We make feeding equipment for dairy farms, and our customers want cows fed several times a day with nobody at the wheel.
We need a driverless feed mixer that is filled in the feed kitchen, mixes the ration and lays it along the feed fence.

1. Volume: 30 machines a year. It is a premium product: long life and little downtime count for more than a low price.
2. Capacity: an 8 m³ tub and a 2,400 kg payload, filled from above. It must cut and mix long hay and silage, gently or hard as the ration asks.
3. Size: at most 4.8 m long, 2.0 m wide and 2.5 m high, and 5,000 kg empty. It must turn within a 7.5 m circle.
4. Travel: at least 0.4 m/s fully laden on concrete, and up ramps of 4 %. It may go slower while feeding.
5. Feeding: a swath on either side, as the route asks. Old feed lying in its way is pushed aside toward the fence.
6. Weighing: each ingredient to within 10 kg.
7. Guidance: it follows a steel strip let into the floor.
8. Energy: no exhaust in the barn, and 3 hours of mixing and feeding per charge. Our docking station gives up to 750 V DC and 63 A, and the machine docks unattended.
9. Safety: people and cattle share the passage. It must notice them all round and stop before it hurts them. Distances to the moving tools follow ISO 13855.
10. Environment: rain, hosing down, dust and silage acid.
11. Service: the batteries come out with the tub in place. A dead machine can be towed away.
12. Making: we have a farm machinery shop with cutting, forming, machining, welding and painting. Regular suppliers do castings, forgings, gears, heat treatment, plastics, rubber and electronics.

**Design reasoning**

**What 8 m³ does to the layout**

Laden, I expect 4,500 + 2,400 = 6,900 kg. The size limits decide the mixing tool first. One upright auger needs a round tub. At the full 2.0 m width that is 3.1 m² of floor, so 8 m³ stands 2.55 m high, and with the drive under it the rim passes 3.2 m. Two augers in line give an oblong tub: floor 3,240 x 1,611 mm, wall 1,607 mm high, rim at 2,290 mm. The ends lean out by 13 degrees. The augers stand 1,640 mm apart and sweep a radius of 775 mm, which leaves 20 mm to the end wall at the floor. Two hollow wedges on the side walls part their circles.

For unloading I compare a door in each side with one door at the front and a cross belt. Side doors need two drives, and chutes that carry the feed over wheels and battery with about 130 mm of width left per side. The belt needs one door, runs both ways, and drops the feed ahead of the flanks. Both ends of the skirt run in at 45 degrees as ploughs, so old feed and the inner part of the new swath are pushed outward. At 1 m/s, feed falls 635 mm in 0.36 s and lands some 360 mm beyond the roller's axis, about 0.1 m outside the skirt's strip.

**Turning the augers**

A 22 kW motor gives 143 Nm at 1,470 rpm. A belt of 160 to 400 mm and gearboxes of 24:1 make 60:1, so each auger gets about 4 kNm at 24.5 rpm. The inverter takes them to 45 rpm at the same power, for hard or gentle mixing. Seven knives on each auger cut the hay, and two counter knives, swung in by hand through the rear wall, hold it back for them.

Two 11 kW motors would save belt and line shaft, but feed often packs at one end, and then one motor stalls while the other idles. One motor can send its torque where it is needed. That has a price: at 1.5 times rated torque a single jammed auger would see 143 x 1.5 x 2.5 x 24 = 12.9 kNm, and the gearbox is good for 12. So each gearbox input has a cut-out clutch at 400 Nm, some 9.1 kNm at the auger. Split tyre couplings take up the weldment's errors, and a new belt passes through the gap of one with the shaft in place.

**Four wheels that all carry**

Two driven wheels stand at x = 900 mm and a steered pair at x = -1,330 mm. With the mass near the tub's middle, the pair carries 900/2,230 of it, 2.8 t on wheels rated 2.2 t each. The drive wheels carry 4.1 t and are rated 3 t each. The pair sits on a rocking axle, so an uneven floor unloads no wheel. Free castors would save the steering drive, but they swing round at each reversal and push the tail toward the fence.

- Travel: a 4 % ramp and 2.5 % rolling drag ask 6,900 x 9.81 x 0.065 = 4.4 kN. Two gearmotors at 550 Nm on 200 mm radius give 5.5 kN. At 23 rpm the speed is 0.48 m/s.
- Steering: scrubbing the tyres on the spot takes about 27.5 kN x 0.6 x 84/4 mm = 350 Nm. The self-locking gearmotor gives 600 Nm through a 64:17 gear pair. The ring and gearmotor sit in a loose machined carrier, so that welding cannot spoil the gear centres.
- Door: its weight and the feed's friction come to about 0.7 kN. The screw jack gives 2.7 kN at 46 mm/s.
- Cross belt: 50 Nm on a 70 mm radius pulls 0.7 kN; some 55 kg of feed on the slider bed drags with about 0.2 kN.

The frame is welded from hollow section, with side beams of 101.6 x 127 mm. At the rear load cells each side beam sees 13.8 kN x 340 mm over 99 cm³, 47 MPa before the battery's share, far under S355's yield; the welds' fatigue, with that share, is still to be worked out.

**Weighing the whole tub**

Tub, augers, mixing drive and conveyor rest only on four 3 t shear-beam cells, through rubber mounts. Laden that is about 5.2 t. Even if the tub stands on two diagonal cells, each sees 2.6 t. Cables cross to the tub with slack.

**Stopping among cows**

Foam bumpers at front and rear give 100 mm. From 0.3 m/s I allow 0.1 s of reaction, 30 mm, and then brake at the drives' peak of 11 kN, or 1.6 m/s², for another 28 mm. From 0.48 m/s the same sum is 120 mm, too much, so full speed is allowed only straight ahead with all scanner fields clear. Laser scanners look out at both noses and both flanks. Each flank carries a hinged strip on switching pads, with about 20 mm left after it trips. That limits sideways motion of the flanks to 0.08 m/s.

For the open door, 1.6 m/s x 0.7 s plus 1.14 m for a reaching arm makes 2.3 m of protected field.

**Energy and cables**

Two LFP packs in series hold 565 V x 85 Ah = 48 kWh and reach 642 V on charge, inside the station's 750 V. They lie in a drawer under the right side beam. The inverters sit in a stainless cabinet at the rear, on the same DC link. Its leads leave through glands into a steel guard, and a tray along the frame carries eleven of them forward. There are no hoses. An inductive sensor at each end reads the floor strip.

**Making thirty a year**

At this number I design for laser, brake, saw and welding, with no castings of our own. Tub walls are 4.76 mm and the floor 12.7 mm S355, painted. The end walls are step-bent in quarters, so their bend lines are straight. All eight flights share one pitch of 450 mm, so 240 a year come from one press tool. Door, conveyor, skirt and cabinet are stainless 304, because wet feed or hose water reaches them. Hubs and axles are turned, and the steering teeth are hobbed and induction-hardened. Motors, gearboxes, bearings, wheels, cells, batteries and safety devices are bought.

The chassis is welded and painted first, then gets its hubs, steering, battery and cells. The tub comes down with its drive already hung under it, then the augers go in, then door, skirt, conveyor and cabinet. For a battery change, one skirt side and four M10 bolts come out and the drawer slides out.

**Check against the brief**

1. Thirty a year: the processes suit it; hours and price are not worked out, nor the lives of bearings and gears, on which long life and little downtime hang.
2. 8 m³: met. The tub holds 8.5 m³ to the rim, about 8.1 m³ with augers and wedges in it, so 2,400 kg needs feed of about 300 kg/m³. The top 100 mm of the walls decide it: over 5.8 m² they give 0.58 m³ for about 40 kg of steel, and without them the tub would hold only 7.5 m³ net. Mixing quality is to be tested.
3. Size: met, 4.40 x 1.78 x 2.29 m within 4.8 x 2.0 x 2.5 m. The mass of 4,500 kg is an estimate, to be weighed. At 70 degrees of steering the tail sweeps 3.35 m radius, a 6.7 m circle within 7.5 m: met. Because of the flank limit a half turn takes about 80 s.
4. Travel: met, 0.48 m/s for the 0.4 asked. On a 4 % change of slope the nose loses 34 of its 50 mm clearance; the rubber lips drag.
5. Either side: met by the reversing belt. The swath's place is to be tested. Old feed: missed on the half away from the fence, which pushes it into the passage; the plough must slant toward the fence and swing over when that is on the other side, or the route keep that half clear.
6. 10 kg: to be tested.
7. Floor strip: to be tested. The sensors, one at each end, must read it from 56 mm above the floor.
8. Three hours: 43 kWh usable at an assumed 14 kW average gives 3.1 h with new packs, to be tested. After 3 % of fade it is under 3 h, so the packs need a reserve, sized from the measured average. Docking: the station's ratings are met, at 642 V and 63 A; finding the plug unattended is to be tested.
9. Safety: missed at the front plough's slanted faces and the deflector; the rest is to be tested, above all the 0.7 s stop. The slanted plough faces have no touch sensing and rely on the scanners. While feeding, these leave out the swath, so the two front faces need switching foam ahead of their steel strips. Square to a face at 45 degrees it has to give 15 mm to trip and 58 x 0.71 = 41 mm to stop, 56 mm in all. Whether the feed that they push aside trips it is to be tested: its place and a trip force that tells a shin from feed have to be worked out from that trial. With the front bumper flat on the conveyor's rail, the scanner's steel shield would stand only 62 mm behind the bumper's face, while the foam takes up to 15 mm to trip and the machine 58 mm to stop, so a shin there could still touch steel. So the bumper stands on 40 mm spacers, which leaves 102 mm for the 73 needed. The deflector's steel stands 880 mm out on the right, beyond the bumper's 735 and the flank strip's 865, with no touch sensing: it needs switching foam too.
10. Weather: to be tested. Feed scours the tub's paint off, so what silage acid then takes from its walls has to be worked out. The cabinet's fan filters will need regular cleaning in barn dust.
11. Service: met, but the packs' signal plugs pass only 13 mm under the beam. Towing is met too, though both skirt sides must come off to reach the brake releases.
12. Making: met, with cutting to painting in the shop, and gear teeth and hardening from suppliers.

The model that follows does not yet have the foam on the front plough or the deflector. That holds up its release: without it people could be hurt.

design.py (build123d, millimetres) builds the pieces and their assembly, and ends with product, the parts list, where each made piece names the folder of its shop programs. Its other words: bodies: what moves as one, the first standing still; joins: how the copies of a body hold; joints: a tree, each at 0 in the pose drawn; stops: copies that meet at the end of a range; couples: gears, screws, belts and cables; rolls: how it runs on the floor; cables: drawn only; order: each copy with the way it comes from, and how far; show: about six seconds of the product at work; along: threaded on before the wire is fixed; bends: pressed aside as the other moves; carries: the load of its use; yearly: how many are made in a year; spec: the ratings, loads, sizes and flows of such a product; drives: what moves each axis; tools: tool points with their payload; unit: two parts of one bought reducer or screw. Part 1 of 6:

FILE: design.py
"""Driverless twin-auger feed mixer of 8 m3. x runs forward to the door, y across, z up; the origin lies on the ground under the tub's middle."""
import math
from contextlib import contextmanager
from functools import cache

from build123d import *


# ---------------------------------------------------------------- stock and standards
T2, T3, T5, T6, T8, T10, T13, T16, T19 = 1.52, 3.04, 4.76, 6.35, 7.94, 9.53, 12.7, 15.88, 19.05  # sheet and plate gauges
BEND_R = {T3: 4, T5: 6.5, T6: 10, T8: 13, T10: 13}  # inside radius on the brake
RUBBER, HUB_PLAY = 6, 0.04
K5, N7 = 0.008, 0.024  # what a bearing's seat has over its bore, and under its outside
G6, H7, M7 = 0.014, 0.012, 0.015  # of a ball bearing only the turning ring is tight: what a standing shaft has under the bore, a standing seat over the outside, and a turning hub under it
RELIEF_W, RELIEF = 2, 0.8  # a groove at a shoulder lets a sharp-edged bore seat: its width, and what it takes off the diameter
CIRCLIP_T, CIRCLIP_GROOVE, CIRCLIP_SLOT, CIRCLIP_LUG = 1.2, 23.9, 1.3, 4.4  # DIN 471, 25
PITCH = {3: 0.5, 4: 0.7, 5: 0.8, 6: 1, 8: 1.25, 10: 1.5, 12: 1.75, 14: 2, 16: 2, 20: 2.5}  # ISO 261 coarse threads
CLEAR = {3: 3.4, 4: 4.5, 5: 5.5, 6: 6.6, 8: 9, 10: 11, 12: 13.5, 14: 15.5, 16: 17.5, 20: 22}  # ISO 273 clearance holes
HEXAGON = {5: (8, 3.5, 4.7), 6: (10, 4, 5.2), 8: (13, 5.3, 6.8), 10: (16, 6.4, 8.4), 12: (18, 7.5, 10.8), 14: (21, 8.8, 12.8), 16: (24, 10, 14.8), 20: (30, 12.5, 18)}  # flats, head, nut
CAP_HEAD = {3: (5.5, 2.5), 4: (7, 3), 5: (8.5, 4), 6: (10, 5), 8: (13, 6), 10: (16, 8), 12: (18, 10)}  # diameter, key
BUTTON_HEAD = {5: (9.5, 2.75, 3), 6: (10.5, 3.3, 4), 8: (14, 4.4, 5)}  # diameter, height, key
LOCKING_NUT = {5: 6.2, 8: 9.2, 12: 14.4, 14: 16.9, 16: 19.6}  # ISO 7040: height with the insert
GROMMET_HOLE, GROMMET_BORE, GROMMET_D, GROMMET_BARB, GROMMET_LIP = 20, 14, 25, 22, 3
PLAIN_WASHER = {14: (15, 28, 2.5), 16: (17, 30, 3)}  # ISO 7089
SLEEVE_FLANGE, SLEEVES = 1, {6: (8, 13), 8: (10, 16)}  # they take a screw's preload through plastics: shank, flange
LARGE_WASHER = {8: (8.4, 24, 2), 12: (13, 37, 3), 16: (17, 50, 3)}  # ISO 7093
JACK_WASHER = (8.4, 23, 4)  # DIN 6340, M8
KEY = {20: (6, 6, 3.5, 2.8), 30: (8, 7, 4, 3.3), 38.1: (10, 8, 5, 3.3), 45: (14, 9, 5.5, 3.8), 48: (14, 9, 5.5, 3.8)}  # DIN 6885 by shaft: width, height, depth in shaft and hub

# ---------------------------------------------------------------- tub
FLOOR_Z, RIM_Z = 670, 2290
FLOOR_TOP = FLOOR_Z + T13
WALL_H = RIM_Z - FLOOR_TOP
FOOT_X, FOOT_R, RIM_X, RIM_R = 790, 830, 1147.2, 846  # centres and radii of the cones at the floor and at the rim
SEAM_X, CREASE, FACETS, FACET_R, CREASE_R = 820, 78, 12, 50, 16
FACET = CREASE / FACETS
ROOT_GAP = 0.33  # half the weld's opening between two cone quarters, which touch inside
RIM_STRIP_W, RIM_STRIP_Z = 60, RIM_Z - 20
OPENING_HALF, OPENING_H = 335, 620
WEDGE_HALF, WEDGE_TOE, WEDGE_H, WEDGE_BLUNT, WEDGE_CAP, WEDGE_VENTS = 480, 290, 760, 0.95, 82, ((120, 560), (-120, -560))
EYE_ANGLE, EYE_H, EYE_IN, EYE_R, EYE_HOLE = 5.5 * FACET, 280, 115, 45, 36  # lifting eyes, inside under the rim
LAMP_ANGLE, LAMP_Z, LAMP_OUT = 7.5 * FACET, 1750, 80  # the front beacon, on the left cone
BEARER_W, BEARER_H, BEARER_L = 101.6, 50.8, 1460
BEARER_XS = (260, 530, 1090)
BEARER_Z = FLOOR_Z - BEARER_H
CK_ANGLE, CK_SWING, CK_PLAY = 7.5 * FACET, 18, 0.4  # counter knife: its facet, its travel, and the play that the clamp takes up
CK_PIVOT, CK_CLAMP, CK_SLOT = (45, 215), (55, 345), (130, 590)

# ---------------------------------------------------------------- augers
AUGER_X = 820
AUGER_TUBE_D, AUGER_TUBE_WALL, AUGER_GAP, AUGER_TOP = 355.6, 9.525, 15, 980
AUGER_BORE, WELD_PLAY = AUGER_TUBE_D - 2 * AUGER_TUBE_WALL, 0.15
AUGER_SEAT, AUGER_PCD, AUGER_PILOT = 400, 200, 130
AUGER_REGISTER, REGISTER_DEPTH, REGISTER_PLAY = 345, 4, 0.5  # bored true to the pipe's outside, past all that its wall varies; ring and lifting bar seat in it
AUGER_FOOT_L, AUGER_TUBE_Z = AUGER_SEAT + REGISTER_DEPTH - AUGER_GAP, AUGER_SEAT + T19 - REGISTER_DEPTH
AUGER_TUBE_L = AUGER_TOP - AUGER_TUBE_Z
FLIGHT_PITCH, FLIGHT_START = 450, 23
FLIGHT_RADII = (775, 770, 705, 640, 590, 545, 500, 455, 410)  # at each quarter turn
RISE = FLIGHT_PITCH / math.tau
KNIFE_ANGLES, BRACE_ANGLES, KICKER_ANGLE = range(330, 720, 60), (130, 220, 310), 25
KNIFE_BOLTS = ((38, -15), (38, 52))
KNIFE_EDGE, KNIFE_BEVEL, KNIFE_TEETH = ((8, -150), (135, 60)), 20, 7
CAP_R, CAP_CORNER, CAP_SKIRT = 186, 8, 28

# ---------------------------------------------------------------- mixing drive
GEARBOX_RATIO, GEARBOX_FLANGE, GEARBOX_FLANGE_T, GEARBOX_PCD, GEARBOX_HOLE, GEARBOX_SNOUT, GEARBOX_STUB = 24, 420, 22, 370, 302, 260, 60
GEARBOX_Z = FLOOR_Z - T19
MOTOR_H, MOTOR_A, MOTOR_B, MOTOR_C, MOTOR_SHAFT, MOTOR_SHAFT_L = 180, 279, 279, 121, 48, 110  # IEC 60072, frame 180L
MOTOR_Y, MOTOR_SLIDE_HALF = 392, 215
MOTOR_SLIDE_Z = BEARER_Z - T19 - T13
LINE_Z = MOTOR_SLIDE_Z - MOTOR_H
LINE_D, LINE_KEY_L, PULLEY_KEY_L, PULLEY_KEY_X = 38.1, 50, 90, 7
COUPLING_D, COUPLING_RIM, COUPLING_BOSS, COUPLING_L, COUPLING_SET, COUPLING_GAP = 138, 30, 70, 60, 15, 44  # hubs of the split tyre coupling
TYRE_D, TYRE_SHOE, TYRE_SCREW_R, TYRE_SCREW_Z, TYRE_THREAD = 210, 5, 76, 15, 18
CLUTCH_D, CLUTCH_L = 150, 110
CLUTCH_X = AUGER_X - GEARBOX_SNOUT - 2 - CLUTCH_L  # the faces of clutch and hub
COUPLING_X = CLUTCH_X - COUPLING_GAP
LINE_HALF = COUPLING_X - 2
LINE_KEY_XS = (-COUPLING_X + COUPLING_L / 2, COUPLING_X - COUPLING_L / 2)
PULLEY_SMALL, PULLEY_LARGE, PULLEY_W, GROOVES, GROOVE_PITCH = 160, 400, 82, 4, 19  # ISO 4183, section SPB
PILLOW_H, PILLOW_BOLTS, PILLOW_FOOT, PILLOW_L, PILLOW_W = 49.2, 137, 18, 184, 54  # UCP208-24
PILLOW_SEAT = LINE_Z + PILLOW_H + T2
PILLOW_HANGER_HALF = 107
BELT_SLACK, BELT_TAKE_UP, SLIDE_SLOT, SLIDE_LAND = 30, 20, 16.5, 10  # the motor slides in to free the belt, and out to tension it
SLIDE_INNER, SLIDE_EDGE = (MOTOR_SLIDE_HALF + travel + SLIDE_SLOT // 2 + SLIDE_LAND for travel in (BELT_TAKE_UP, BELT_SLACK))
DRAW_X, DRAW_GAP, DRAW_THREAD = -229, 25, 40  # the screw that tensions the belt

# ---------------------------------------------------------------- chassis
CELL_L, CELL_W, CELL_END_Y, CELL_X = 171.5, 38.1, 700, 990
CELL_FIX, CELL_LOAD = (19, 57), 152.4  # holes, from the fixed end
CELL_Z = BEARER_Z - T19 - CELL_W
MOUNT_H, MOUNT_D, MOUNT_BUTTON, MOUNT_PLATE, MOUNT_THREAD, MOUNT_HOLE = FLOOR_Z - T19 - CELL_Z - CELL_W, 70, 30, 8, 22, 16
MOUNT_BOLTS = [(0, 56), (0, -56)]
BEAM_W, BEAM_H, BEAM_Y, BEAM_HALF, CROSS_W = 101.6, 127, 660, 1190, 76.2
BEAM_TOP = CELL_Z - T19
BEAM_Z = BEAM_TOP - BEAM_H
BAY_HALF, CROSS_IN = BEAM_Y - BEAM_W / 2, BEAM_HALF - CROSS_W
NOSE_BEAM_Y, NOSE_BEAM_L, STRUT_Y = 330, 230, 50
PAN_Z, PAN_H, PAN_HALF, PAN_XS, PAN_PLAY, CRADLE_W = 75, 80, 296, (-1020, 300), 2, 90
PAN_RIM, PAN_FRONT, PAN_EAR, PAN_BOLT_X, PAN_BOLT_Z, PAN_RAIL_W = 6, 320, 76, 55, 22, 40
PACK, PACK_XS, PACK_Y, PACK_EAR, PACK_FOOT = (580, 540, 300), (-680, -40), -486, 14, 4
PACK_PLUG, PACK_SOCKET = (200, -244, 13), (25, 60, 10)  # where the power and the signal leads leave, from the middle of the lid
PACK_BOLTS = [(sx * (PACK[0] / 2 + PACK_EAR), sy * 130) for sx in (1, -1) for sy in (1, -1)]
GUARD_HALF, GUARD_Z, GUARD_GAP, GUARD_XS = 1030, 524, 8, range(-900, 901, 600)
FLANK_Z, POCKET_HALF, POCKET_H, POCKET_D = 600, 52, 110, 23  # the scanners that look out between skirt and tub
TRAY_Y, TRAY_W, TRAY_HALF, TRAY_DROPS = -305, 170, 1175, ((325, -255), (430, -270))
TRAY_SCREWS = [(s * (BEAM_HALF - CROSS_W / 2), TRAY_Y - 62) for s in (1, -1)]

# ---------------------------------------------------------------- drive wheels
AXLE_X, WHEEL_D, WHEEL_W, WHEEL_WEB, WHEEL_PCD, WHEEL_PILOT = 900, 400, 120, 14, 115, 80
HUB_SPIGOT, HUB_FLANGE, HUB_FLANGE_T, HUB_BODY, HUB_L, HUB_PCD = 130, 210, 16, 120, 76, 180
HUB_SEATS = (2, 42)  # shoulders for the two outer rings
TAPER_BORE, TAPER_OD, TAPER_T, TAPER_B, TAPER_CW = 50, 90, 21.75, 20, 17  # ISO 355, 30210
TAPER_ROLLER, TAPER_N, TAPER_ANGLE, TAPER_LEAN, TAPER_APEX, TAPER_S = 9.4, 20, 16, 14.1, -128, 143.5
SEAL_D, SEAL_W = 70, 10
AXLE_FLANGE, AXLE_FACE, AXLE_END_D, AXLE_END, AXLE_THREAD, AXLE_KEY = 150, HUB_L + 4 + HUB_FLANGE_T, 45, -150, (-35, -18), (-95, 90)
TRAVEL_PCD, TRAVEL_MOTOR_Z = 260, -115

# ---------------------------------------------------------------- steering
STEER_X, STEER_RANGE, ROCK = -1330, 70, 4
STEER_PLATE_Z = BEAM_Z - T19
SLEW_BORE, SLEW_OD, SLEW_W, SLEW_PITCH, SLEW_PCI, SLEW_PCO, SLEW_SINK = 160, 295, 35, 227.5, 184, 270, 10.8
SLEW_RECESS, SLEW_SEAT_D, STEER_PILOT, STEER_PILOT_L = 2, SLEW_OD + 0.06, 60, 8  # both are machined in one set-up, in the loose carrier
CARRIER, CARRIER_X, CARRIER_SHIM = (480, 410), -35, 1
CARRIER_BOLTS = [(x, s * y) for x, y in ((178, 70), (50, 180), (-100, 160), (-240, 120)) for s in (1, -1)]
CARRIER_TOP = STEER_PLATE_Z - CARRIER_SHIM
CARRIER_Z = CARRIER_TOP - T19
SLEW_Z = CARRIER_Z + SLEW_RECESS - SLEW_W
MODULE, GEAR_TEETH, PINION_TEETH, BACKLASH = 5, 64, 17, 0.25
GEAR_W, GEAR_BOSS, GEAR_BOSS_D, GEAR_PILOT = 25, 3, 210, 5
GEAR_Z = SLEW_Z - GEAR_BOSS - GEAR_W
PINION_X = STEER_X - MODULE * (GEAR_TEETH + PINION_TEETH) / 2
PINION_BORE, PINION_W, STEER_BOLTS = 30, 40, (50, 72)
FORK_Z, FORK_HALF, FORK_R, SPLASH_D = GEAR_Z - T16, 55, SLEW_PCI / 2 + 20, 360
CASTOR_D, CASTOR_W, CASTOR_BORE = 280, 90, 40
ROCKER_D, ROCKER_BODY, ROCKER_PIN = 76.2, 72, 25
BUSH_D, BUSH_L, BUSH_END = 28, 25, 35  # ISO 3547
FORK_GAP = ROCKER_D / 2 + 0.4
ENCODER_BRIDGE_HALF, ENCODER_SCREWS, SENSOR_WAY_X, SENSOR_WAY = 165, 21, -1680, 44

# ---------------------------------------------------------------- skirt
SKIRT_X, SKIRT_Y, SKIRT_Z, SKIRT_TOP, SKIRT_FLANGE = 1090, 820, 50, 590, 45
PLOUGH_X, PLOUGH_Y, PLOUGH_TAB, PLOUGH_TAB_Z, PLOUGH_LOW = 1760, 150, 1035, 330, 430
PLOUGH_CORNER = (PLOUGH_X + PLOUGH_Y - SKIRT_Y + T3, SKIRT_Y - T3)
POST_X, POST_Z, POST_SCREW = 1062, 460, 104
BRACKET_XS, BRACKET_Z = (-820, 430), 474
BLOCK_W, BLOCK_OUT, BLOCK_H = 100, 45, 158
SIDE_BLOCKS, CORNER_BLOCKS = (-1035, -345, 345, 1035), (-375, 250)
STRIP_Z, STRIP_H, STRIP_NUB, LIP_Z = 78, 47, (30, 12), 12
SIDE_STRIP, CORNER_STRIP = (2200, 6), (900, 3)  # length, screws
CORNER_STRIP_MID = 436  # along the plough's face, from its corner
NOSE_SCREWS = [(y, z) for y in (-90, 90) for z in (270, 370)]
SCANNER_Z, SCANNER_SCREWS, GUIDE_Z, GUIDE_SCREWS = 170, 40, 78, 70
SHIELD_HALF, SHIELD_H, SHIELD_OUT, SCANNER_HALF = 60, 144, 105, 42
ARM, ARM_L, ARM_SCREWS = (76.2, 50.8, 3.175), 190, [(y, z) for y in (-90, 90) for z in (-20, 20)]  # it holds a scanner ahead of the line of both slanted faces
SHIELD_X = PLOUGH_X + T8 + ARM_L
TOW_HALF, TOW_OUT, TOW_Z = 48, 65, 320
KNUCKLE, BAR_LEAF, BAR_HINGE_HALF, BAR_HINGE_SCREWS = 5, 3, 40, [(25, -20), (-25, -20)]  # the flanks' strips hang on a hinge in each block
BAR_PIN = BLOCK_H + BLOCK_OUT - KNUCKLE - (T3 + KNUCKLE) * math.sqrt(2)  # above the strip's top
PAD, PAD_Y, PAD_BASE, PAD_PRESS, PAD_SCREWS = (80, 60), 70, 5, 0.5, [(28, 0), (-28, 0)]  # the switching pad in each of those blocks
BACKING_OUT, BACKING_Z, BLOCK_GAP = BLOCK_OUT - T3 - RUBBER - T8, STRIP_Z + 5, 26

# ---------------------------------------------------------------- door and jack; n is square to the wall, s runs up it
LEAN = math.degrees(math.atan((RIM_X + RIM_R - FOOT_X - FOOT_R) / WALL_H))
DOOR_STROKE, DOOR_OPEN = 600, 280
DOOR_HALF, DOOR_FOOT, DOOR_TOP, DOOR_BAND, DOOR_PLAY = 378, -25, 700, 35, 2
STILE_Y, STILE_N, RIB_W, RIB_SS = 346, 15, 45, (64, 385, 665)
GUIDE_Y, GUIDE_N, GUIDE_TOP, DOOR_STOP_W = 385, -22, 1222, 28
GUIDE_BOLT_N, GUIDE_BOLT_SS = -48, range(15, 1200, 235)
GUIDE_BAR, LINER_SINK, LINER_SCREW_SS = 19.05, 5, (-470, 0, 470)
SWITCH_N, SWITCH_SS, SWITCH_SCREWS = -29.5, (715, 1125), 20
JACK_N, JACK_TUBE, JACK_ROD, JACK_PIN_S, LUG_R = 141, 69.85, 44.45, 40, 24
LUG_Y = JACK_ROD / 2 + 0.5
COLLAR_S, COLLAR_T, HEAD_S = JACK_PIN_S + LUG_R + DOOR_STROKE, 12, 1340
HEAD_HALF, HEAD_BACK, HEAD_BOLT_NS, HEAD_SCREWS = 65, 26, (45, 90), 42
ROD_FOOT, ROD_TOP, ROD_WALL, ROD_EYE, NUT_D, NUT_L, NUT_SCREWS = 15, 715, T5, 16.5, 38, 40, (10, 30)
SCREW_D, SCREW_LEAD, SCREW_JOURNAL, JACK_KEY_L, WORM_H, WORM_OFFSET = 26, 10, 20, 50, 78, 40  # ISO 2904, Tr26 x 10 P5: its root is 20.5

# ---------------------------------------------------------------- cross conveyor
RAIL_BACK, RAIL_FRONT, RAIL_HALF, RAIL_Z, RAIL_TOP, RAIL_T = 1430, 1970, 700, 455, 660, T8
BELT_X = (RAIL_BACK + RAIL_FRONT) / 2
ROLLER_D, ROLLER_L, ROLLER_Y, ROLLER_Z, BELT_W, BELT_T = 139.7, 520, 600, 562, 510, 3
IDLER_AXLE_D, IDLER_JOURNAL, IDLER_HALF, IDLER_HUB_W, TENSION_OUT = 31.75, 25, 307, 34, 16
CROWN, CROWN_FLAT, IDLER_SINK, IDLER_SEAL_W = 1, 260, 10, 7  # both rollers fall off toward their ends, and so centre the belt either way round
TENSION_Y, DRUM_BOLTS = -680, 26
BED_HALF, BED_DEPTH = 515, 95
BED_SCREWS = [(y, 590) for y in (-400, 0, 400)]
BELT_TOP = ROLLER_Z + ROLLER_D / 2 + BELT_T
BELT_SEAL_W, BELT_SEAL_T, BELT_SEAL_SCREWS = 36, 12, [(y, 649) for y in range(-540, 541, 360)]
SCRAPER_Y, SCRAPER_ANGLE, SCRAPER_HALF, SCRAPER_H, SCRAPER_SCREWS = 380, 20, 260, 60, [(x, 38) for x in (-210, -70, 70, 210)]
HANGER_Y, HANGER_BOLT_ZS = 250, (558, 598)
WALL_X, WALL_HALF, WALL_TOP = RAIL_FRONT + RAIL_T, 670, 1220
WALL_SCREWS = [(y, 680) for y in (-600, -200, 200, 600)]
TIE, TIE_Z, TIE_BACK, TIE_BOLT_X = 38.1, 1165, 1440, 1490
TIE_Y, TIE_FOOT = WALL_HALF - TIE / 2, TIE_Z - TIE / 2
TIE_LUG_END, TIE_GUSSET_H = 1552, 160
HOOD_XS, HOOD_BOLT_XS = (1560, 1940), (1620, 1750, 1880)
CURTAIN_XS, CURTAIN_H, CURTAIN_SCREW_XS = (1490, 1960), 440, (1530, 1660, 1790, 1920)
DEFLECTOR_Y, DEFLECTOR_XS, DEFLECTOR_ZS = -880, (1150, 2040), (570, 1250)
DEFLECTOR_LIP, DRIP_SLOT, DRIP_XS = (9, 24), (30, 4), range(1210, 2000, 55)
CHAIN_AT, CHAIN_OUT, CHAIN_D, CHAIN_P, CHAIN_W, CHAIN_N = (2028, 1160), 15, 3, 26, 12, 33  # DIN 5685 C
BUMPER_HALF, BUMPER_TOP, BUMPER_FLANGE, BUMPER_TAB_X, BUMPER_TAB_YS = 735, 514, 30, 52, (-510, 0, 510)
BUMPER_OUT = 40  # off the front rail, so that the foam stops the machine before the scanner's shield touches a shin
BUMPER_X = WALL_X + BUMPER_OUT
EDGE, EDGE_H, EDGE_DROP, EDGE_LEAD_Y = 144, 58, 12, -380  # the switching foam body
EDGE_Z, EDGE_YS = BUMPER_TOP - EDGE_H / 2, range(-640, 641, 320)
BUMPER_SCREWS = [(y, EDGE_Z - EDGE_DROP) for y in EDGE_YS]
CONDUIT_D, CONDUIT_WALL, CONDUIT_L, CONDUIT_YS, CONDUIT_Z = 25.4, 1.5, 420, (-520, 0), 1196
STOP_AT, SONAR_AT, STOP_BACK, SONAR_BACK = (590, 1090), (150, 1150), 47, 55
DISTRIBUTOR_AT, DISTRIBUTOR_H, DISTRIBUTOR_EAR, DISTRIBUTOR_HOLES = (-470, 500), 34, 3, 68

# ---------------------------------------------------------------- cabinet, seen from behind: x to the right, y up, z toward its door
CABINET_X, CABINET_Z, CABINET_HALF, CABINET_H, CABINET_D = -1840, 720, 350, 780, 250
FRAME_IN, FRAME_OUT, FRAME_WING, FOAM, FOAM_SQUEEZED, GASKET_W, SPACER_D = 15, 7, 35, 6, 4, 15, 10
STAND_HALF, STAND_FRONT, STAND_BOLTS = 90, -1660, [(x, z) for x in (-50, 50) for z in (40, 200)]
PANEL_HALF, PANEL_Z, EAR, EAR_T = 328, 35, 8, 2
HINGE_X, HINGE_UP, HINGE_YS, HINGE_FRAME_SCREWS, HINGE_DOOR_SCREWS = -360, 10, (90, 690), [(-16, 21), (-16, -21)], [(45, 8), (45, -8)]
LOCK_X, LOCK_YS, LOCK_REACH, CABINET_SWING = 310, (90, 690), 34, 110
BRACE, BRACE_HALF, BRACE_EDGE = (38.1, 25.4, 1.5), 288, 24  # the frame of tube on the door's inside: section, half its width, how far from the cabinet's floor and roof
DOOR_RAIL_L, DOOR_POST_L = 610, CABINET_H - 2 * (BRACE_EDGE + BRACE[0])  # the rails run on past the post, to the hinges
DRIP_BACK, DRIP_H, DRIP_OUT = 238, 26, 300
DUCT_HALF, DUCT_WING, DUCT_Z, DUCT_BACK, DUCT_FRONT, DUCT_NOTCH = 345, 376, 594, CABINET_X - CABINET_D + 10, -1580, (-1745, 135)  # the steel guard round the cables
DUCT_SCREWS = [(s * 364, z) for s in (1, -1) for z in (25, 120, 215)]
REAR_EDGE_Z, REAR_EDGE_YS, REAR_LEAD_Y = 660, (-310, -160, 160, 310), 265
DEVICES = {  # width, height, depth; places on the panel
    "Charge contactor": ((130, 100, 130), [(-230, 670)]),
    "Insulation monitor": ((45, 90, 60), [(-118, 660)]),
    "Branch fuses": ((245, 125, 105), [(60, 672)]),  # IEC 60269-2 holders: four poles of 35 for 22 x 58 links, six of 17.5 for 10 x 38
    "Main contactor": ((100, 100, 120), [(262, 670)]),
    "Mixer inverter": ((200, 340, 170), [(-200, 370)]),
    "Converter": ((63, 125, 115), [(-53, 408)]),
    "Travel inverter": ((52, 170, 160), [(76, 455), (136, 455)]),
    "Axis inverter": ((46, 170, 160), [(16, 455), (196, 455), (256, 455)]),
    "Buffer battery": ((90, 125, 110), [(125, 232)]),
    "Safety controller": ((90, 100, 90), [(235, 232)]),
    "Terminal strip": ((600, 44, 60), [(0, 110)]),
}
BOARD, BOARD_AT, BOARD_HOLES, STANDOFF = (140, 100, 1.6), (-10, 230), (130, 90), 10
BOARD_PLUGS = [(-52, 40), *[(x, 40) for x in range(-25, 48, 24)], (-50, -40), (37, -40)]  # supply, four outputs, CAN, load cells
POWER_ROW, SIGNAL_ROW, BAR_ROW, BAR_LEAD_Y = 170, 70, 118, 220
BATTERY_GLANDS = [(290, 150), (290, 112)]
GLANDS = {32: [(-200, POWER_ROW)], 20: [(x, POWER_ROW) for x in (120, 165, 210, 250, -120)] + BATTERY_GLANDS, 16: [(s * x, SIGNAL_ROW) for s in (1, -1) for x in range(115, 296, 30)] + [(s * BAR_LEAD_Y, BAR_ROW) for s in (1, -1)]}
GLAND_SIZES = {16: (20, 22, 8.5), 20: (25, 27, 12.5), 32: (40, 36, 22.5)}  # flats, height, bore
BUTTONS = {"Service socket": (188, 260), "Stop button": (188, 345), "Reset button": (188, 430), "Key switch": (188, 500)}
DISPLAY, DISPLAY_AT, DISPLAY_BACK, DISPLAY_HOLES = (180, 130), (-40, 450), 32, (99, 55)
BEACON_AT, RADIO_AT, CONTACTS_AT, CONTACT_SCREWS = (200, 190), (100, 195), (-230, 150), [(70, 0), (-70, 0)]
FAN, FAN_T, FILTER_T, FAN_HOLES, VENT_Z = 180, 38, 18, 76, 130
VENTS = ((-1, 150), (-1, 660), (1, 660))  # side and height: air comes in at the fan and leaves above the inverters
COWL, COWL_D, COWL_SCREWS = 200, 60, [(109, 70), (109, -70)]
ISOLATOR, ISOLATOR_Y, ISOLATOR_HOLES, ISOLATOR_WAY = (160, 120, 84), 130, (62, 42), 66
EARTH_TAB, EARTH_LUG_T, EARTH_BARREL, EARTH_LUG_L = 20, 2, 8.5, 30

X, Y, Z = Vector(1, 0, 0), Vector(0, 1, 0), Vector(0, 0, 1)
SIDES = (1, -1)
UP, DOWN = (Align.CENTER, Align.CENTER, Align.MIN), (Align.CENTER, Align.CENTER, Align.MAX)


# ================================================================ modelling helpers
def polar(r, degrees):
    return r * math.cos(math.radians(degrees)), r * math.sin(math.radians(degrees))


def circle_of(pcd, count, start=0):
    return [polar(pcd / 2, start + 360 * k / count) for k in range(count)]


def corners(x, y):
    return [(sx * x, sy * y) for sx in SIDES for sy in SIDES]


def frame(origin, x, z):
    return Plane(origin=origin, x_dir=x, z_dir=z).location


def facing(origin, way):
    """A place whose z axis points that way."""
    return frame(origin, Y if abs(Vector(way).X) > 0.9 else X, way)


def lengthwise(y, t):
    """Stands a plate that is drawn in x and z upright, centred on y."""
    return frame((0, y + t / 2, 0), X, -Y)


def crosswise(x):
    """Stands a plate that is drawn in y and z upright, from x forward."""
    return frame((x, 0, 0), Y, X)


def span(u0, u1, v0, v1, mode=Mode.ADD):
    """A rectangle in the open sketch, by its edges."""
    with Locations(((u0 + u1) / 2, (v0 + v1) / 2)):
        Rectangle(abs(u1 - u0), abs(v1 - v0), mode=mode)


def pierce(d, *points):
    """Round holes in the open sketch."""
    with Locations(*points):
        Circle(d / 2, mode=Mode.SUBTRACT)


def block(x0, x1, y0, y1, z0, z1, mode=Mode.ADD):
    """A box in the open part, by its faces."""
    with Locations(((x0 + x1) / 2, (y0 + y1) / 2, (z0 + z1) / 2)):
        Box(abs(x1 - x0), abs(y1 - y0), abs(z1 - z0), mode=mode)


def boss(d, length, way, *points, mode=Mode.ADD):
    """Cylinders in the open part, from the points on along way."""
    with Locations(*[facing(p, way) for p in points]):
        Cylinder(d / 2, length, align=UP, mode=mode)


def drill(d, depth, way, *points):
    boss(d, depth, way, *points, mode=Mode.SUBTRACT)


def tap_blind(d, depth, way, *points):
    """Blind tapped holes: the thread, three pitches of core hole under it, and the drill's point."""
    r, bottom = (d - PITCH[d]) / 2, depth + 3 * PITCH[d]
    with Locations(*[facing(p, way) for p in points]):
        add(turned((0, 0), (d / 2, 0), (d / 2, depth), (r, depth), (r, bottom), (0, bottom + 0.6 * r)), mode=Mode.SUBTRACT)


def turned(*profile):
    """A solid of revolution about z through points (radius, z)."""
    with BuildPart() as body:
        with BuildSketch(Plane.XZ):
            Polygon(*profile, align=None)
        revolve(axis=Axis.Z)
    return body.part


def groove(root, z0, z1):
    """A shallow groove in the open shaft."""
    add(turned((root / 2, z0), (root / 2 + 1.5, z0), (root / 2 + 1.5, z1), (root / 2, z1)), mode=Mode.SUBTRACT)


def lead_in(d, z0, z1, size=1):
    """A bore's profile with a chamfer at each mouth."""
    return [(d / 2 + size, z0), (d / 2, z0 + size), (d / 2, z1 - size), (d / 2 + size, z1)]


def eased_bore(d, z0, z1, size=1):
    """A bore with chamfered mouths in the open part."""
    add(turned((0, z0), *lead_in(d, z0, z1, size), (0, z1)), mode=Mode.SUBTRACT)


def box_tube(w, h, wall, length):
    """Hollow section along z, w wide in x."""
    with BuildPart() as tube:
        with BuildSketch():
            RectangleRounded(w, h, 1.5 * wall)
            RectangleRounded(w - 2 * wall, h - 2 * wall, 0.5 * wall, mode=Mode.SUBTRACT)
        extrude(amount=length)
    return tube.part


def bent(t, *points, inside=None):
    """Section of bent sheet: the points run along one face, and the metal lies to their left."""
    points = [Vector(p) for p in points]
    lefts = [Z.cross(b - a).normalized() for a, b in zip(points, points[1:])]
    faces, inside = [], inside or BEND_R[t]
    for depth in (0, t):
        here, edges = points[0] + lefts[0] * depth, []
        for corner, a, b in zip(points[1:], lefts, lefts[1:]):
            radius = inside + t if a.cross(b).Z > 0 else -inside
            centre = corner + (a + b) * (radius / (1 + a.dot(b)))
            arc = [centre - way * (radius - depth) for way in (a, (a + b).normalized(), b)]
            edges += [Edge.make_line(here, arc[0]), Edge.make_three_point_arc(*arc)]
            here = arc[2]
        faces += [*edges, Edge.make_line(here, points[-1] + lefts[-1] * depth)]
    ends = [Edge.make_line(p, p + left * t) for p, left in ((points[0], lefts[0]), (points[-1], lefts[-1]))]
    return Face(Wire(faces + ends))


def step_bent(panels, t, side):
    """Plate bent along lines that need not be parallel. Each panel is four corners (foot, head, next head, next foot) of one face; side says where the metal lies."""
    panels = [[Vector(p) for p in panel] for panel in panels]
    normals = [(p[1] - p[0]).cross(p[3] - p[0]).normalized() * side for p in panels]
    bends = []
    for p, q, n, m in zip(panels, panels[1:], normals, normals[1:]):
        if n.get_angle(m) < 0.1:
            continue
        foot, axis = p[3], (p[2] - p[3]).normalized()
        into_p, into_q = n.cross(axis) * -side, m.cross(axis) * side
        radius = FACET_R if n.get_angle(m) < 2 * FACET else CREASE_R
        r = radius + t if n.dot(into_q) > 0 else -radius
        back = abs(r) * math.tan(math.radians(n.get_angle(m)) / 2)

        def reach(corner, other, into):
            return (corner - foot).dot(axis) + back * (other - corner).dot(axis) / (other - corner).dot(into)

        ends = reach(p[3], p[0], into_p), reach(p[2], p[1], into_p), reach(q[0], q[3], into_q), reach(q[1], q[2], into_q)
        low, high = max(ends[::2]), min(ends[1::2])
        p[3], p[2], q[0], q[1] = (foot + into * back + axis * s for into, s in zip((into_p, into_p, into_q, into_q), ends))
        a, b = (foot + into * back + axis * low for into in (into_p, into_q))
        arcs = [Edge.make_three_point_arc(*[a + n * r - way * (r - depth) for way in (n, (n + m).normalized(), m)]) for depth in (0, t)]
        section = Face(Wire([*arcs, Edge.make_line(a, a + n * t), Edge.make_line(b, b + m * t)]))
        bends.append(Solid.extrude(section, axis * (high - low)))
    flats = [Solid.extrude(Face(Wire.make_polygon(p)), n * t) for p, n in zip(panels, normals)]
    return flats[0].fuse(*flats[1:], *bends, tol=1e-4).clean()


def keyseat(d, length, z):
    """A closed keyway in the open shaft, on its +x side, centred at z."""
    width, _, depth, _ = KEY[d]
    with BuildSketch(Plane(origin=(d / 2 - depth, 0, z), x_dir=Z, z_dir=X), mode=Mode.PRIVATE) as slot:
        SlotOverall(length, width)
    extrude(slot.sketch, amount=depth + 1, mode=Mode.SUBTRACT)


def keyed_bore(d, z0, z1):
    """A bore with its keyway toward +x in the open hub."""
    width, _, _, depth = KEY[d]
    drill(d + HUB_PLAY, z1 - z0, Z, (0, 0, z0))
    block(0, d / 2 + depth, -width / 2 - 0.01, width / 2 + 0.01, z0, z1, mode=Mode.SUBTRACT)


def fitted_key(d, z0, z1):
    """The key that a bought shaft comes with, on its +x side."""
    width, height, depth, _ = KEY[d]
    block(0, d / 2 + height - depth, -width / 2, width / 2, z0, z1)


def gear_outline(teeth):
    """Involute teeth of 20 degrees with the root that a hob leaves; a tooth points along +x."""
    pitch_r, pressure, nose = MODULE * teeth / 2, math.radians(20), 0.2 * MODULE
    base, tip, depth = pitch_r * math.cos(pressure), pitch_r + MODULE, 1.25 * MODULE - nose
    half = (math.pi * MODULE - 2 * BACKLASH) / 4
    nose_at = half + depth * math.tan(pressure) + nose / math.cos(pressure)

    def root(roll):
        k = 1 + nose / math.hypot(roll, depth)
        return math.hypot(roll * k, pitch_r - depth * k), (nose_at + roll) / pitch_r - math.atan2(roll * k, pitch_r - depth * k)

    def involute(r):
        return r, half / pitch_r + math.tan(pressure) - pressure - math.sqrt(r * r - base * base) / base + math.acos(base / r)

    flank = [root(depth / math.tan(pressure) * k / 5) for k in range(6)]
    flank += [involute(flank[5][0] + (tip - flank[5][0]) * k / 5) for k in range(1, 6)]
    edges = []
    for k in range(teeth):
        rising, falling, coming = ([Vector(polar(r, 360 * n / teeth + s * math.degrees(angle))) for r, angle in flank] for n, s in ((k, -1), (k, 1), (k + 1, -1)))
        edges += [Edge.make_spline(rising), Edge.make_line(rising[-1], falling[-1]), Edge.make_spline(falling[::-1]), Edge.make_line(falling[0], coming[0])]
    return Face(Wire(edges))


# ================================================================ tub
def cone_at(z):
    """Centre and radius of the front cone's outside at that height."""
    part = (z - FLOOR_TOP) / WALL_H
    return FOOT_X + part * (RIM_X - FOOT_X), FOOT_R + part * (RIM_R - FOOT_R)


def cone_point(angle, z, out=0):
    centre, r = cone_at(z)
    return Vector(centre, 0, z) + Vector(polar(r + out, angle))


def facet_x(y, r):
    """x of the faceted outline of radius r at y."""
    angle = math.radians((math.degrees(math.asin(y / r)) // FACET + 0.5) * FACET)
    return (r * math.cos(math.radians(FACET / 2)) - y * math.sin(angle)) / math.cos(angle)


def wall_point(y, z):
    centre, r = cone_at(z)
    return Vector(centre + facet_x(y, r), y, z)


CREASE_FOOT, CREASE_HEAD = cone_point(CREASE, FLOOR_TOP), cone_point(CREASE, RIM_Z)
TUB_HALF = CREASE_FOOT.Y - (CREASE_FOOT.X - SEAM_X) * (CREASE_HEAD.Y - CREASE_FOOT.Y) / (CREASE_HEAD.X - CREASE_FOOT.X)
TUB = Pos(0, 0, FLOOR_TOP)


def cone_quarter(opening):
    """A quarter of the wall from the seam to the middle, over the floor's centre; opening is the height of the door's cut-out."""
    sill = FLOOR_TOP + opening
    lines = [lambda z: Vector(SEAM_X, TUB_HALF, z), *[lambda z, k=k: cone_point(k * FACET, z) for k in range(FACETS, 0, -1)], lambda z: wall_point(ROOT_GAP, z)]
    jamb = sum(line(FLOOR_TOP).Y > OPENING_HALF for line in lines)
    if opening:
        lines.insert(jamb, lambda z: wall_point(OPENING_HALF, z))
    feet = [FLOOR_TOP if k < jamb else sill for k in range(len(lines))]
    panels = [[p - Z * FLOOR_TOP for p in (a(foot), a(RIM_Z), b(RIM_Z), b(foot))] for a, b, foot in zip(lines, lines[1:], feet)]
    return step_bent(panels, T5, -1)


def counter_knife_frame(side):
    """On the middle of a facet of the front cone: x points out of the wall, y up along it."""
    foot, head = ((cone_point(side * (CK_ANGLE - FACET / 2), z) + cone_point(side * (CK_ANGLE + FACET / 2), z)) / 2 for z in (FLOOR_TOP, RIM_Z))
    up = (head - foot).normalized()
    out = Vector(polar(1, side * CK_ANGLE + 90)).cross(up).normalized()
    return frame(foot - Z * FLOOR_TOP, out, out.cross(up))


@cache
def make_front_cone_left():
    with BuildPart() as cone:
        add(cone_quarter(OPENING_H))
    return cone.part


def make_front_cone_right():
    with BuildPart() as cone:
        mirror(make_front_cone_left(), about=Plane.XZ)
    return cone.part


@cache
def make_rear_cone_right():
    with BuildPart() as cone:
        add(cone_quarter(0))
        with Locations(counter_knife_frame(1)):
            block(-2 * T5, T5, *CK_SLOT, -T8 / 2 - 0.7, T8 / 2 + 0.7, mode=Mode.SUBTRACT)
    return cone.part


def make_rear_cone_left():
    with BuildPart() as cone:
        mirror(make_rear_cone_right(), about=Plane.XZ)
    return cone.part


def make_side_wall():
    with BuildPart() as wall:
        with BuildSketch():
            span(-SEAM_X, SEAM_X, 0, WALL_H)
        extrude(amount=T5)
    return wall.part


def make_tub_floor():
    shy = 2.5  # the walls overhang the edge, for a corner weld
    x, y, _ = cone_point(CREASE, FLOOR_TOP, -shy)
    with BuildPart() as floor:
        with BuildSketch():
            with BuildLine():
                for s in SIDES:
                    Polyline((-s * x, s * y), (-s * SEAM_X, s * (TUB_HALF - shy)), (s * SEAM_X, s * (TUB_HALF - shy)), (s * x, s * y))
                    ThreePointArc((s * x, s * y), (s * (FOOT_X + FOOT_R - shy), 0), (s * x, -s * y))
            make_face()
            pierce(GEARBOX_HOLE, (AUGER_X, 0), (-AUGER_X, 0))
            pierce(20, *WEDGE_VENTS)
        extrude(amount=T13)
    return floor.part


def make_rim_bow():
    inset = T5 + 0.4
    outer, inner = ([(SEAM_X, TUB_HALF - depth), *[tuple(cone_point(k * FACET, RIM_STRIP_Z, -depth))[:2] for k in range(FACETS, -FACETS - 1, -1)], (SEAM_X, depth - TUB_HALF)] for depth in (inset, T5 + RIM_STRIP_W))
    with BuildPart() as bow:
        with BuildSketch():
            with BuildLine():
                Polyline(inner[1], inner[0], *outer, inner[-1], inner[-2])
                ThreePointArc(inner[-2], inner[FACETS + 1], inner[1])
            make_face()
        extrude(amount=T6)
    return bow.part


def make_rim_bar():
    with BuildPart() as bar:
        with BuildSketch():
            span(-SEAM_X, SEAM_X, -RIM_STRIP_W, 0)
        extrude(amount=T6)
    return bar.part


WEDGE_RIDGE = Vector(0, TUB_HALF - T5 - WEDGE_TOE, WEDGE_H)
WEDGE_TIP = frame(Z * WEDGE_H - WEDGE_RIDGE * (1 - WEDGE_BLUNT), X, WEDGE_RIDGE)  # it is cut square to the ridge


def make_wedge():
    """Parts the two augers' circles. It is welded tight all round and capped; its hollow breathes and drains through the floor."""
    apex, feet = Z * WEDGE_H, (-X * WEDGE_HALF, -Y * WEDGE_RIDGE.Y, X * WEDGE_HALF)
    lines = [(foot, foot + (apex - foot) * ((WEDGE_TIP.position - foot).dot(WEDGE_RIDGE) / (apex - foot).dot(WEDGE_RIDGE))) for foot in feet]
    with BuildPart() as wedge:
        add(step_bent([(*a, *b[::-1]) for a, b in zip(lines, lines[1:])], T5, -1))
    return wedge.part


WEDGE_CAP_BACK, WEDGE_CAP_BEVEL = -WEDGE_TIP.position.Y / WEDGE_RIDGE.normalized().Z, WEDGE_RIDGE.get_angle(Y)


def make_wedge_cap():
    """It lies on the wedge's tip, and its back edge is bevelled to the wall"""
    with BuildPart() as cap:
        with BuildSketch() as plate:
            Polygon((-WEDGE_CAP / 2, WEDGE_CAP_BACK), (0, -T5), (WEDGE_CAP / 2, WEDGE_CAP_BACK), align=None)
            fillet(plate.vertices().sort_by(Axis.Y)[0], CREASE_R + 3)
        extrude(amount=T5)
        split(bisect_by=Plane(WEDGE_TIP.inverse() * Plane.XZ.location))
    return cap.part


def facet_frame(angle, z):
    """On the middle of a facet of the front cone, outside: x points out level, z up."""
    return frame((cone_point(angle - FACET / 2, z) + cone_point(angle + FACET / 2, z)) / 2, Vector(polar(1, angle)), Z)


def facet_lean(angle):
    """How far that facet moves out as it rises by 1."""
    return ((RIM_X - FOOT_X) * math.cos(math.radians(angle)) + (RIM_R - FOOT_R) * math.cos(math.radians(FACET / 2))) / WALL_H


def facet_skin(angle):
    """In that facet's frame: the wall's outside with a weld's gap of 0.1; z points out of it."""
    return facing((0.1, 0, 0), (1, 0, -facet_lean(angle)))


def make_lifting_eye():
    """It stands on the wall's inside under the rim bow, with x outward."""
    lean, inset = facet_lean(EYE_ANGLE), T5 * math.hypot(1, facet_lean(EYE_ANGLE)) + 0.1
    toe = -inset - lean * EYE_H
    with BuildPart() as eye:
        with BuildSketch() as plate:
            Polygon((-inset - 12, 0), (-EYE_IN - EYE_R, 0), (-EYE_IN - EYE_R, -2 * EYE_R), (toe - 12, -EYE_H), (toe, -EYE_H), (-inset - 12 * lean, -12), align=None)
            fillet(plate.vertices().group_by(Axis.X)[0], EYE_R)
            pierce(EYE_HOLE, (-EYE_IN, -EYE_R))
        extrude(amount=T16)
    return eye.part


def make_beacon_bracket():
    """Its root is bevelled to the wall."""
    with BuildPart() as bracket:
        with BuildSketch():
            span(-T5, LAMP_OUT, -38, 38)
            with Locations((LAMP_OUT, 0)):
                Circle(38)
            pierce(22.3, (LAMP_OUT, 0))
        extrude(amount=-T5)
        split(bisect_by=Plane(facet_skin(LAMP_ANGLE)))
    return bracket.part


def make_bearer():
    with BuildPart() as bearer:
        add(box_tube(BEARER_W, BEARER_H, T6, BEARER_L))
    return bearer.part


GEARBOX_BOLTS = circle_of(GEARBOX_PCD, 8, 22.5)


def make_seat_ring():
    with BuildPart() as ring:
        with BuildSketch():
            Circle(GEARBOX_FLANGE / 2)
            pierce(GEARBOX_HOLE, (0, 0))
            pierce(16, *GEARBOX_BOLTS)
        extrude(amount=T19)
    return ring.part


def make_tub_foot():
    """About the load mount; it lies under the floor, against the side of the outer bearer."""
    with BuildPart() as foot:
        with BuildSketch() as plate:
            span(-45, BEARER_XS[2] - BEARER_W / 2 - CELL_X, -80, 80)
            fillet(plate.vertices().group_by(Axis.X)[0], 8)
            pierce(12, *MOUNT_BOLTS)
        extrude(amount=T19)
    return foot.part


def make_knife_cheek():
    with BuildPart() as cheek:
        with BuildSketch():
            Polygon((0, 120), (100, 140), (110, 575), (0, 760), align=None)
            pierce(CLEAR[12], CK_PIVOT, CK_CLAMP)
        extrude(amount=T6)
    return cheek.part


CK_EDGE, CK_BEVEL = ((-98, 516), (-7, 235)), 45


def bevel(edge, t, angle):
    """Grinds the open blade to an edge on its underside; the metal lies left of the edge."""
    a, b = Vector(edge[0]), Vector(edge[1])
    way = (b - a).normalized()
    with BuildSketch(Plane(origin=a - way * 60, x_dir=Z.cross(way), z_dir=way), mode=Mode.PRIVATE) as wedge:
        Polygon((0, 0), ((t + 1) / math.tan(math.radians(angle)), t + 1), (0, t + 1), align=None)
    extrude(wedge.sketch, amount=(b - a).length + 120, dir=way, mode=Mode.SUBTRACT)


def make_counter_knife():
    """Swung fully in; it is drawn out by its handle, which never comes between the cheeks."""
    arm = Vector(CK_CLAMP) - Vector(CK_PIVOT)
    with BuildPart() as knife:
        with BuildSketch() as blank:
            Polygon(*CK_EDGE, (20, 185), (72, 185), (120, 315), (180, 350), (180, 560), (60, 560), align=None)
            fillet(blank.vertices().filter_by_position(Axis.X, 10, 300), 12)
            with Locations((140, 455)):
                RectangleRounded(42, 150, 15, mode=Mode.SUBTRACT)  # hand hole
            pierce(12.2, CK_PIVOT)
            SlotArc(Edge.make_three_point_arc(*[Vector(CK_PIVOT) + arm.rotate(Axis.Z, k * CK_SWING / 2) for k in range(3)]), 12.2, mode=Mode.SUBTRACT)
        extrude(amount=T8)
        bevel(CK_EDGE, T8, CK_BEVEL)
    return knife.part


# ================================================================ augers
def flight_half(r):
    """Half the upright thickness of the flight at radius r."""
    return T13 / 2 * math.hypot(1, RISE / r)


def flight_z(angle):
    return FLIGHT_START + FLIGHT_PITCH * angle / 360


def helical_band(r0, r1, degrees, lower, upper):
    """A right-handed band from +x on, between two curves z(r)."""
    radii = [r0 * (r1 / r0) ** (k / 5) for k in range(6)]
    below, above = ([Vector(r, 0, z(r)) for r in radii] for z in (lower, upper))
    section = Face(Wire([Edge.make_spline(below), Edge.make_line(below[-1], above[-1]), Edge.make_spline(above), Edge.make_line(above[0], below[0])]))
    return Solid.sweep(section, Edge.make_helix(FLIGHT_PITCH, FLIGHT_PITCH * degrees / 360, r1), is_frenet=True)


def flight_rim(k):
    """Centre and radius of the outer edge of half turn k."""
    a, b, c = FLIGHT_RADII[2 * k:2 * k + 3]
    centre = Vector((a - c) / 2, (b * b - a * c) / (2 * b))
    return centre, (Vector(a, 0) - centre).length


def flight_radius(angle):
    centre, r = flight_rim(angle // 180)
    along = centre.dot(Vector(polar(1, angle % 180)))
    return along + math.sqrt(along ** 2 + r ** 2 - centre.length ** 2)


def flight(k):
    centre, r = flight_rim(k)
    with BuildPart() as half_turn:
        add(helical_band(AUGER_TUBE_D / 2 - 10, FLIGHT_RADII[2 * k] + 25, 179.95, lambda r: -flight_half(r), flight_half))
        with Locations(centre):
            Cylinder(r, 2 * FLIGHT_PITCH, mode=Mode.INTERSECT)
        Cylinder(AUGER_TUBE_D / 2 + WELD_PLAY, 2 * FLIGHT_PITCH, mode=Mode.SUBTRACT)
    return half_turn.part


def make_bottom_flight():
    return flight(0)


def make_second_flight():
    return flight(1)


def make_third_flight():
    return flight(2)


def make_top_flight():
    return flight(3)


def register(d, depth, bore, end, way):
    """The profile of a bored step in a tube's end, from its mouth inward."""
    return [(d / 2 + 0.5, end), (d / 2, end + way * 0.5), (d / 2, end + way * depth), (bore / 2, end + way * depth)]


FOOT_REGISTER = register(AUGER_REGISTER, REGISTER_DEPTH, AUGER_BORE, AUGER_FOOT_L, -1)
TUBE_REGISTERS = register(AUGER_REGISTER, REGISTER_DEPTH, AUGER_BORE, 0, 1), register(AUGER_REGISTER, T19, AUGER_BORE, AUGER_TUBE_L, -1)


def make_auger_foot():
    """The pipe under the ring. The groove between foot and tube is filled by the ring's weld."""
    return turned((AUGER_BORE / 2, 0), (AUGER_TUBE_D / 2, 0), (AUGER_TUBE_D / 2, AUGER_FOOT_L), *FOOT_REGISTER)

def make_auger_tube():
    return turned(*TUBE_REGISTERS[0][::-1], (AUGER_TUBE_D / 2, 0), (AUGER_TUBE_D / 2, AUGER_TUBE_L), *TUBE_REGISTERS[1])


AUGER_BOLTS = circle_of(AUGER_PCD, 6, 30)


def make_auger_ring():
    with BuildPart() as ring:
        with BuildSketch():
            Circle((AUGER_REGISTER - REGISTER_PLAY) / 2)
            pierce(AUGER_PILOT + 0.6, (0, 0))
            pierce(CLEAR[20], *AUGER_BOLTS)
        extrude(amount=T19)
    return ring.part


def make_lifting_bar():
    with BuildPart() as bar:
        with BuildSketch():
            Circle((AUGER_REGISTER - REGISTER_PLAY) / 2)
            Rectangle(AUGER_REGISTER, 50, mode=Mode.INTERSECT)
            pierce(16, (0, 0))
        extrude(amount=T19)
    return bar.part


def make_auger_cap():
    """Its inner face lies on z = 0, and the skirt rises."""
    with BuildPart() as cap:
        with BuildSketch(Plane.XZ):
            for depth, mode in ((T3, Mode.ADD), (0, Mode.SUBTRACT)):
                with Locations((0, -depth)):
                    RectangleRounded(2 * (CAP_R + depth), 4 * CAP_SKIRT, CAP_CORNER + depth, align=(Align.CENTER, Align.MIN), mode=mode)
            span(CLEAR[16] / 2, 2 * CAP_R, -T3, CAP_SKIRT, mode=Mode.INTERSECT)
        revolve(axis=Axis.Z)
    return cap.part


def flight_skin(r):
    """How far from the flight's middle a radial plate of gauge T10 has to keep."""
    return flight_half(r) + RISE * T10 / 2 / r + 0.1


def make_flight_brace():
    root, tip = AUGER_TUBE_D / 2, 500
    with BuildPart() as brace:
        with BuildSketch():
            Polygon((root, -flight_skin(root)), (root, -120), (tip, -22), (tip, -flight_skin(tip)), align=None)
        extrude(amount=T10)
    return brace.part


def make_kicker():
    root, tip = 560, FLIGHT_RADII[1]
    with BuildPart() as kicker:
        with BuildSketch():
            Polygon((root, flight_skin(root)), (tip, flight_skin(tip)), (tip, 75), (root, 20), align=None)
        extrude(amount=T10)
    return kicker.part


HOLDER_LAP, HOLDER_HALF = 45, 80


def knife_seat(angle):
    """The top of a knife holder, which lies under the flight's edge: x points outward, y up the flight."""
    r = flight_radius(angle)
    twist = HOLDER_HALF * RISE * HOLDER_LAP / 2 / (r * (r - HOLDER_LAP / 2))
    return Rot(0, 0, angle) * Pos(r, 0, flight_z(angle)) * Rot(math.degrees(math.atan(RISE / (r - HOLDER_LAP / 2))), 0, 0) * Pos(0, 0, -T13 / 2 - twist)


def make_knife_holder():
    with BuildPart() as holder:
        with BuildSketch():
            Polygon((-HOLDER_LAP, -HOLDER_HALF), (25, -HOLDER_HALF), (80, 10), (80, HOLDER_HALF), (-HOLDER_LAP, HOLDER_HALF), align=None)
            pierce(16, *KNIFE_BOLTS)
        extrude(amount=-T16)
    return holder.part


def make_knife():
    heel, tip = Vector(KNIFE_EDGE[0]), Vector(KNIFE_EDGE[1])
    outward = (tip - heel).cross(Z).normalized()
    with BuildPart() as knife:
        with BuildSketch():
            Polygon(*KNIFE_EDGE, (tip.X - 25, 95), (heel.X, 95), align=None)
            pierce(32, *[heel + (tip - heel) * ((k + 1.2) / (KNIFE_TEETH + 1)) + outward * 10 for k in range(KNIFE_TEETH)])  # serration
            pierce(CLEAR[16], *KNIFE_BOLTS)
        extrude(amount=T6)
        bevel(KNIFE_EDGE, T6, KNIFE_BEVEL)
    return knife.part


# ================================================================ mixing drive
def motor_body(d, length, fins=20):
    """Finned frame from its drive end at z = 0 to its fan cowl, with the terminal box toward +y."""
    with BuildPart() as motor:
        with BuildSketch():
            Circle(0.44 * d)
            with PolarLocations(0.45 * d, fins):
                Rectangle(0.09 * d, 0.025 * d)
        extrude(amount=0.65 * length)
        Cylinder(d / 2, 0.07 * length, align=UP)
        with Locations((0, 0, 0.65 * length)):
            Cylinder(d / 2, 0.35 * length, align=UP)
        fillet(motor.edges().group_by(Axis.Z)[-1], 0.07 * d)
        for k in (0.3, 0.5, 0.7):  # air grille
            add(turned((k * d / 2, length - 3), (k * d / 2 + 0.05 * d, length - 3), (k * d / 2 + 0.05 * d, length), (k * d / 2, length)), mode=Mode.SUBTRACT)
        block(-0.27 * d, 0.27 * d, 0.3 * d, 0.74 * d, 0.12 * length, 0.45 * length)
    return motor.part


MIX_MOTOR_D, MIX_MOTOR_L, MOTOR_FOOT_T = 350, 600, 24
MOTOR_FEET = [(-MOTOR_SHAFT_L / 2 - MOTOR_C - k * MOTOR_B, s * MOTOR_A / 2) for k in (0, 1) for s in SIDES]


def make_mixing_motor():
    """About the middle of its shaft end, which points to +x; it hangs by its feet."""
    front = -MOTOR_SHAFT_L / 2
    with BuildPart() as motor:
        with Locations(frame((front - 12, 0, 0), Y, -X)):
            add(motor_body(MIX_MOTOR_D, MIX_MOTOR_L, 28))
        boss(130, 11, -X, (front - 1, 0, 0))
        for s in SIDES:
            block(MOTOR_FEET[0][0] + 30, MOTOR_FEET[2][0] - 30, s * 90, s * (MOTOR_A / 2 + 30), MOTOR_H - MOTOR_FOOT_T, MOTOR_H)
            block(MOTOR_FEET[0][0] + 30, MOTOR_FEET[2][0] - 30, s * 90, s * 115, 100, MOTOR_H)
        drill(14.5, MOTOR_FOOT_T, -Z, *[(x, y, MOTOR_H) for x, y in MOTOR_FEET])
        drill(MOTOR_SHAFT + 0.3, 540, -X, (front, 0, 0))
        drill(171, 302, -X, (front - 89, 0, 0))
    return motor.part


def make_mixing_rotor():
    half = MOTOR_SHAFT_L / 2
    with BuildPart() as rotor:
        add(turned((0, half), (MOTOR_SHAFT / 2 - 1, half), (MOTOR_SHAFT / 2, half - 1), (MOTOR_SHAFT / 2, -half - 90), (85, -half - 90), (85, -half - 390), (MOTOR_SHAFT / 2, -half - 390), (MOTOR_SHAFT / 2, -half - 530), (0, -half - 530)))
        fitted_key(MOTOR_SHAFT, 10 - half, half - 10)
    return rotor.part


GROOVE_ZS = [(k - (GROOVES - 1) / 2) * GROOVE_PITCH for k in range(GROOVES)]
GROOVE_HALF, GROOVE_FLANK, RIM_OVER, PULLEY_SET = 7, math.tan(math.radians(19)), 3.5, 48


def pulley(datum, bore):
    top, root, half, hub = datum / 2 + RIM_OVER, datum / 2 - 14, PULLEY_W / 2, MOTOR_SHAFT_L / 2
    grooves = [(r, z + s * (GROOVE_HALF + (r - datum / 2) * GROOVE_FLANK)) for z in GROOVE_ZS for r, s in ((top, -1), (root, -1), (root, 1), (top, 1))]
    with BuildPart() as wheel:
        add(turned((0, -half), (top, -half), *grooves, (top, half), (40, half), (40, hub), (0, hub)))
        if datum > 200:
            for s in SIDES:
                add(turned((50, s * half), (root - 12, s * half), (root - 16, s * 9), (54, s * 9)), mode=Mode.SUBTRACT)
        keyed_bore(bore, -half, hub)
        drill(8, 40, X, (-40, 0, PULLEY_SET))
    return wheel.part


def make_motor_pulley():
    return pulley(PULLEY_SMALL, MOTOR_SHAFT)


def make_line_pulley():
    return pulley(PULLEY_LARGE, LINE_D)


def belt_path(r0, r1, distance):
    """Round a wheel at the origin and one on +x; it starts on the upper run."""
    angle = math.degrees(math.acos((r0 - r1) / distance))
    a, b = Vector(polar(r0, angle)), Vector(distance, 0) + Vector(polar(r1, angle))
    return Wire([Edge.make_line(a, b), Edge.make_three_point_arc(b, (distance + r1, 0), (b.X, -b.Y)), Edge.make_line((b.X, -b.Y), (a.X, -a.Y)), Edge.make_three_point_arc((a.X, -a.Y), (-r0, 0), a)]), a, b


def make_v_belt():
    path, a, b = belt_path(PULLEY_LARGE / 2, PULLEY_SMALL / 2, MOTOR_Y)
    back, root = RIM_OVER + 0.8, -9.5
    ribs = [(r, z + s * (GROOVE_HALF + r * GROOVE_FLANK)) for z in GROOVE_ZS for r, s in ((back, -1), (root, -1), (root, 1), (back, 1))]
    with BuildPart() as belt:
        with BuildSketch(Plane(origin=a, x_dir=a.normalized(), z_dir=b - a)):
            Polygon(*ribs, (back + 2.5, ribs[-1][1]), (back + 2.5, ribs[0][1]), align=None)
        sweep(path=path)
    return belt.part


def make_line_shaft():
    with BuildPart() as shaft:
        Cylinder(LINE_D / 2, 2 * LINE_HALF)
        for z in LINE_KEY_XS:
            keyseat(LINE_D, LINE_KEY_L, z)
        keyseat(LINE_D, PULLEY_KEY_L, PULLEY_KEY_X)
    return shaft.part


TYRE_WAYS = [Vector(polar(1, angle)) for angle in (45, 135, 225, 315)]


def coupling_rim(length):
    """In the open hub: the rim that the tyre is screwed to, and the boss with its set screw."""
    Cylinder(COUPLING_D / 2, COUPLING_RIM, align=UP)
    Cylinder(COUPLING_BOSS / 2, length, align=UP)
    for way in TYRE_WAYS:
        drill(8, TYRE_THREAD, -way, way * COUPLING_D / 2 + Z * TYRE_SCREW_Z)
    keyed_bore(LINE_D, length - COUPLING_L, length)
    drill(8, COUPLING_BOSS / 2, X, (-COUPLING_BOSS / 2, 0, length - COUPLING_SET))


def make_coupling_hub():
    with BuildPart() as hub:
        coupling_rim(COUPLING_L)
    return hub.part
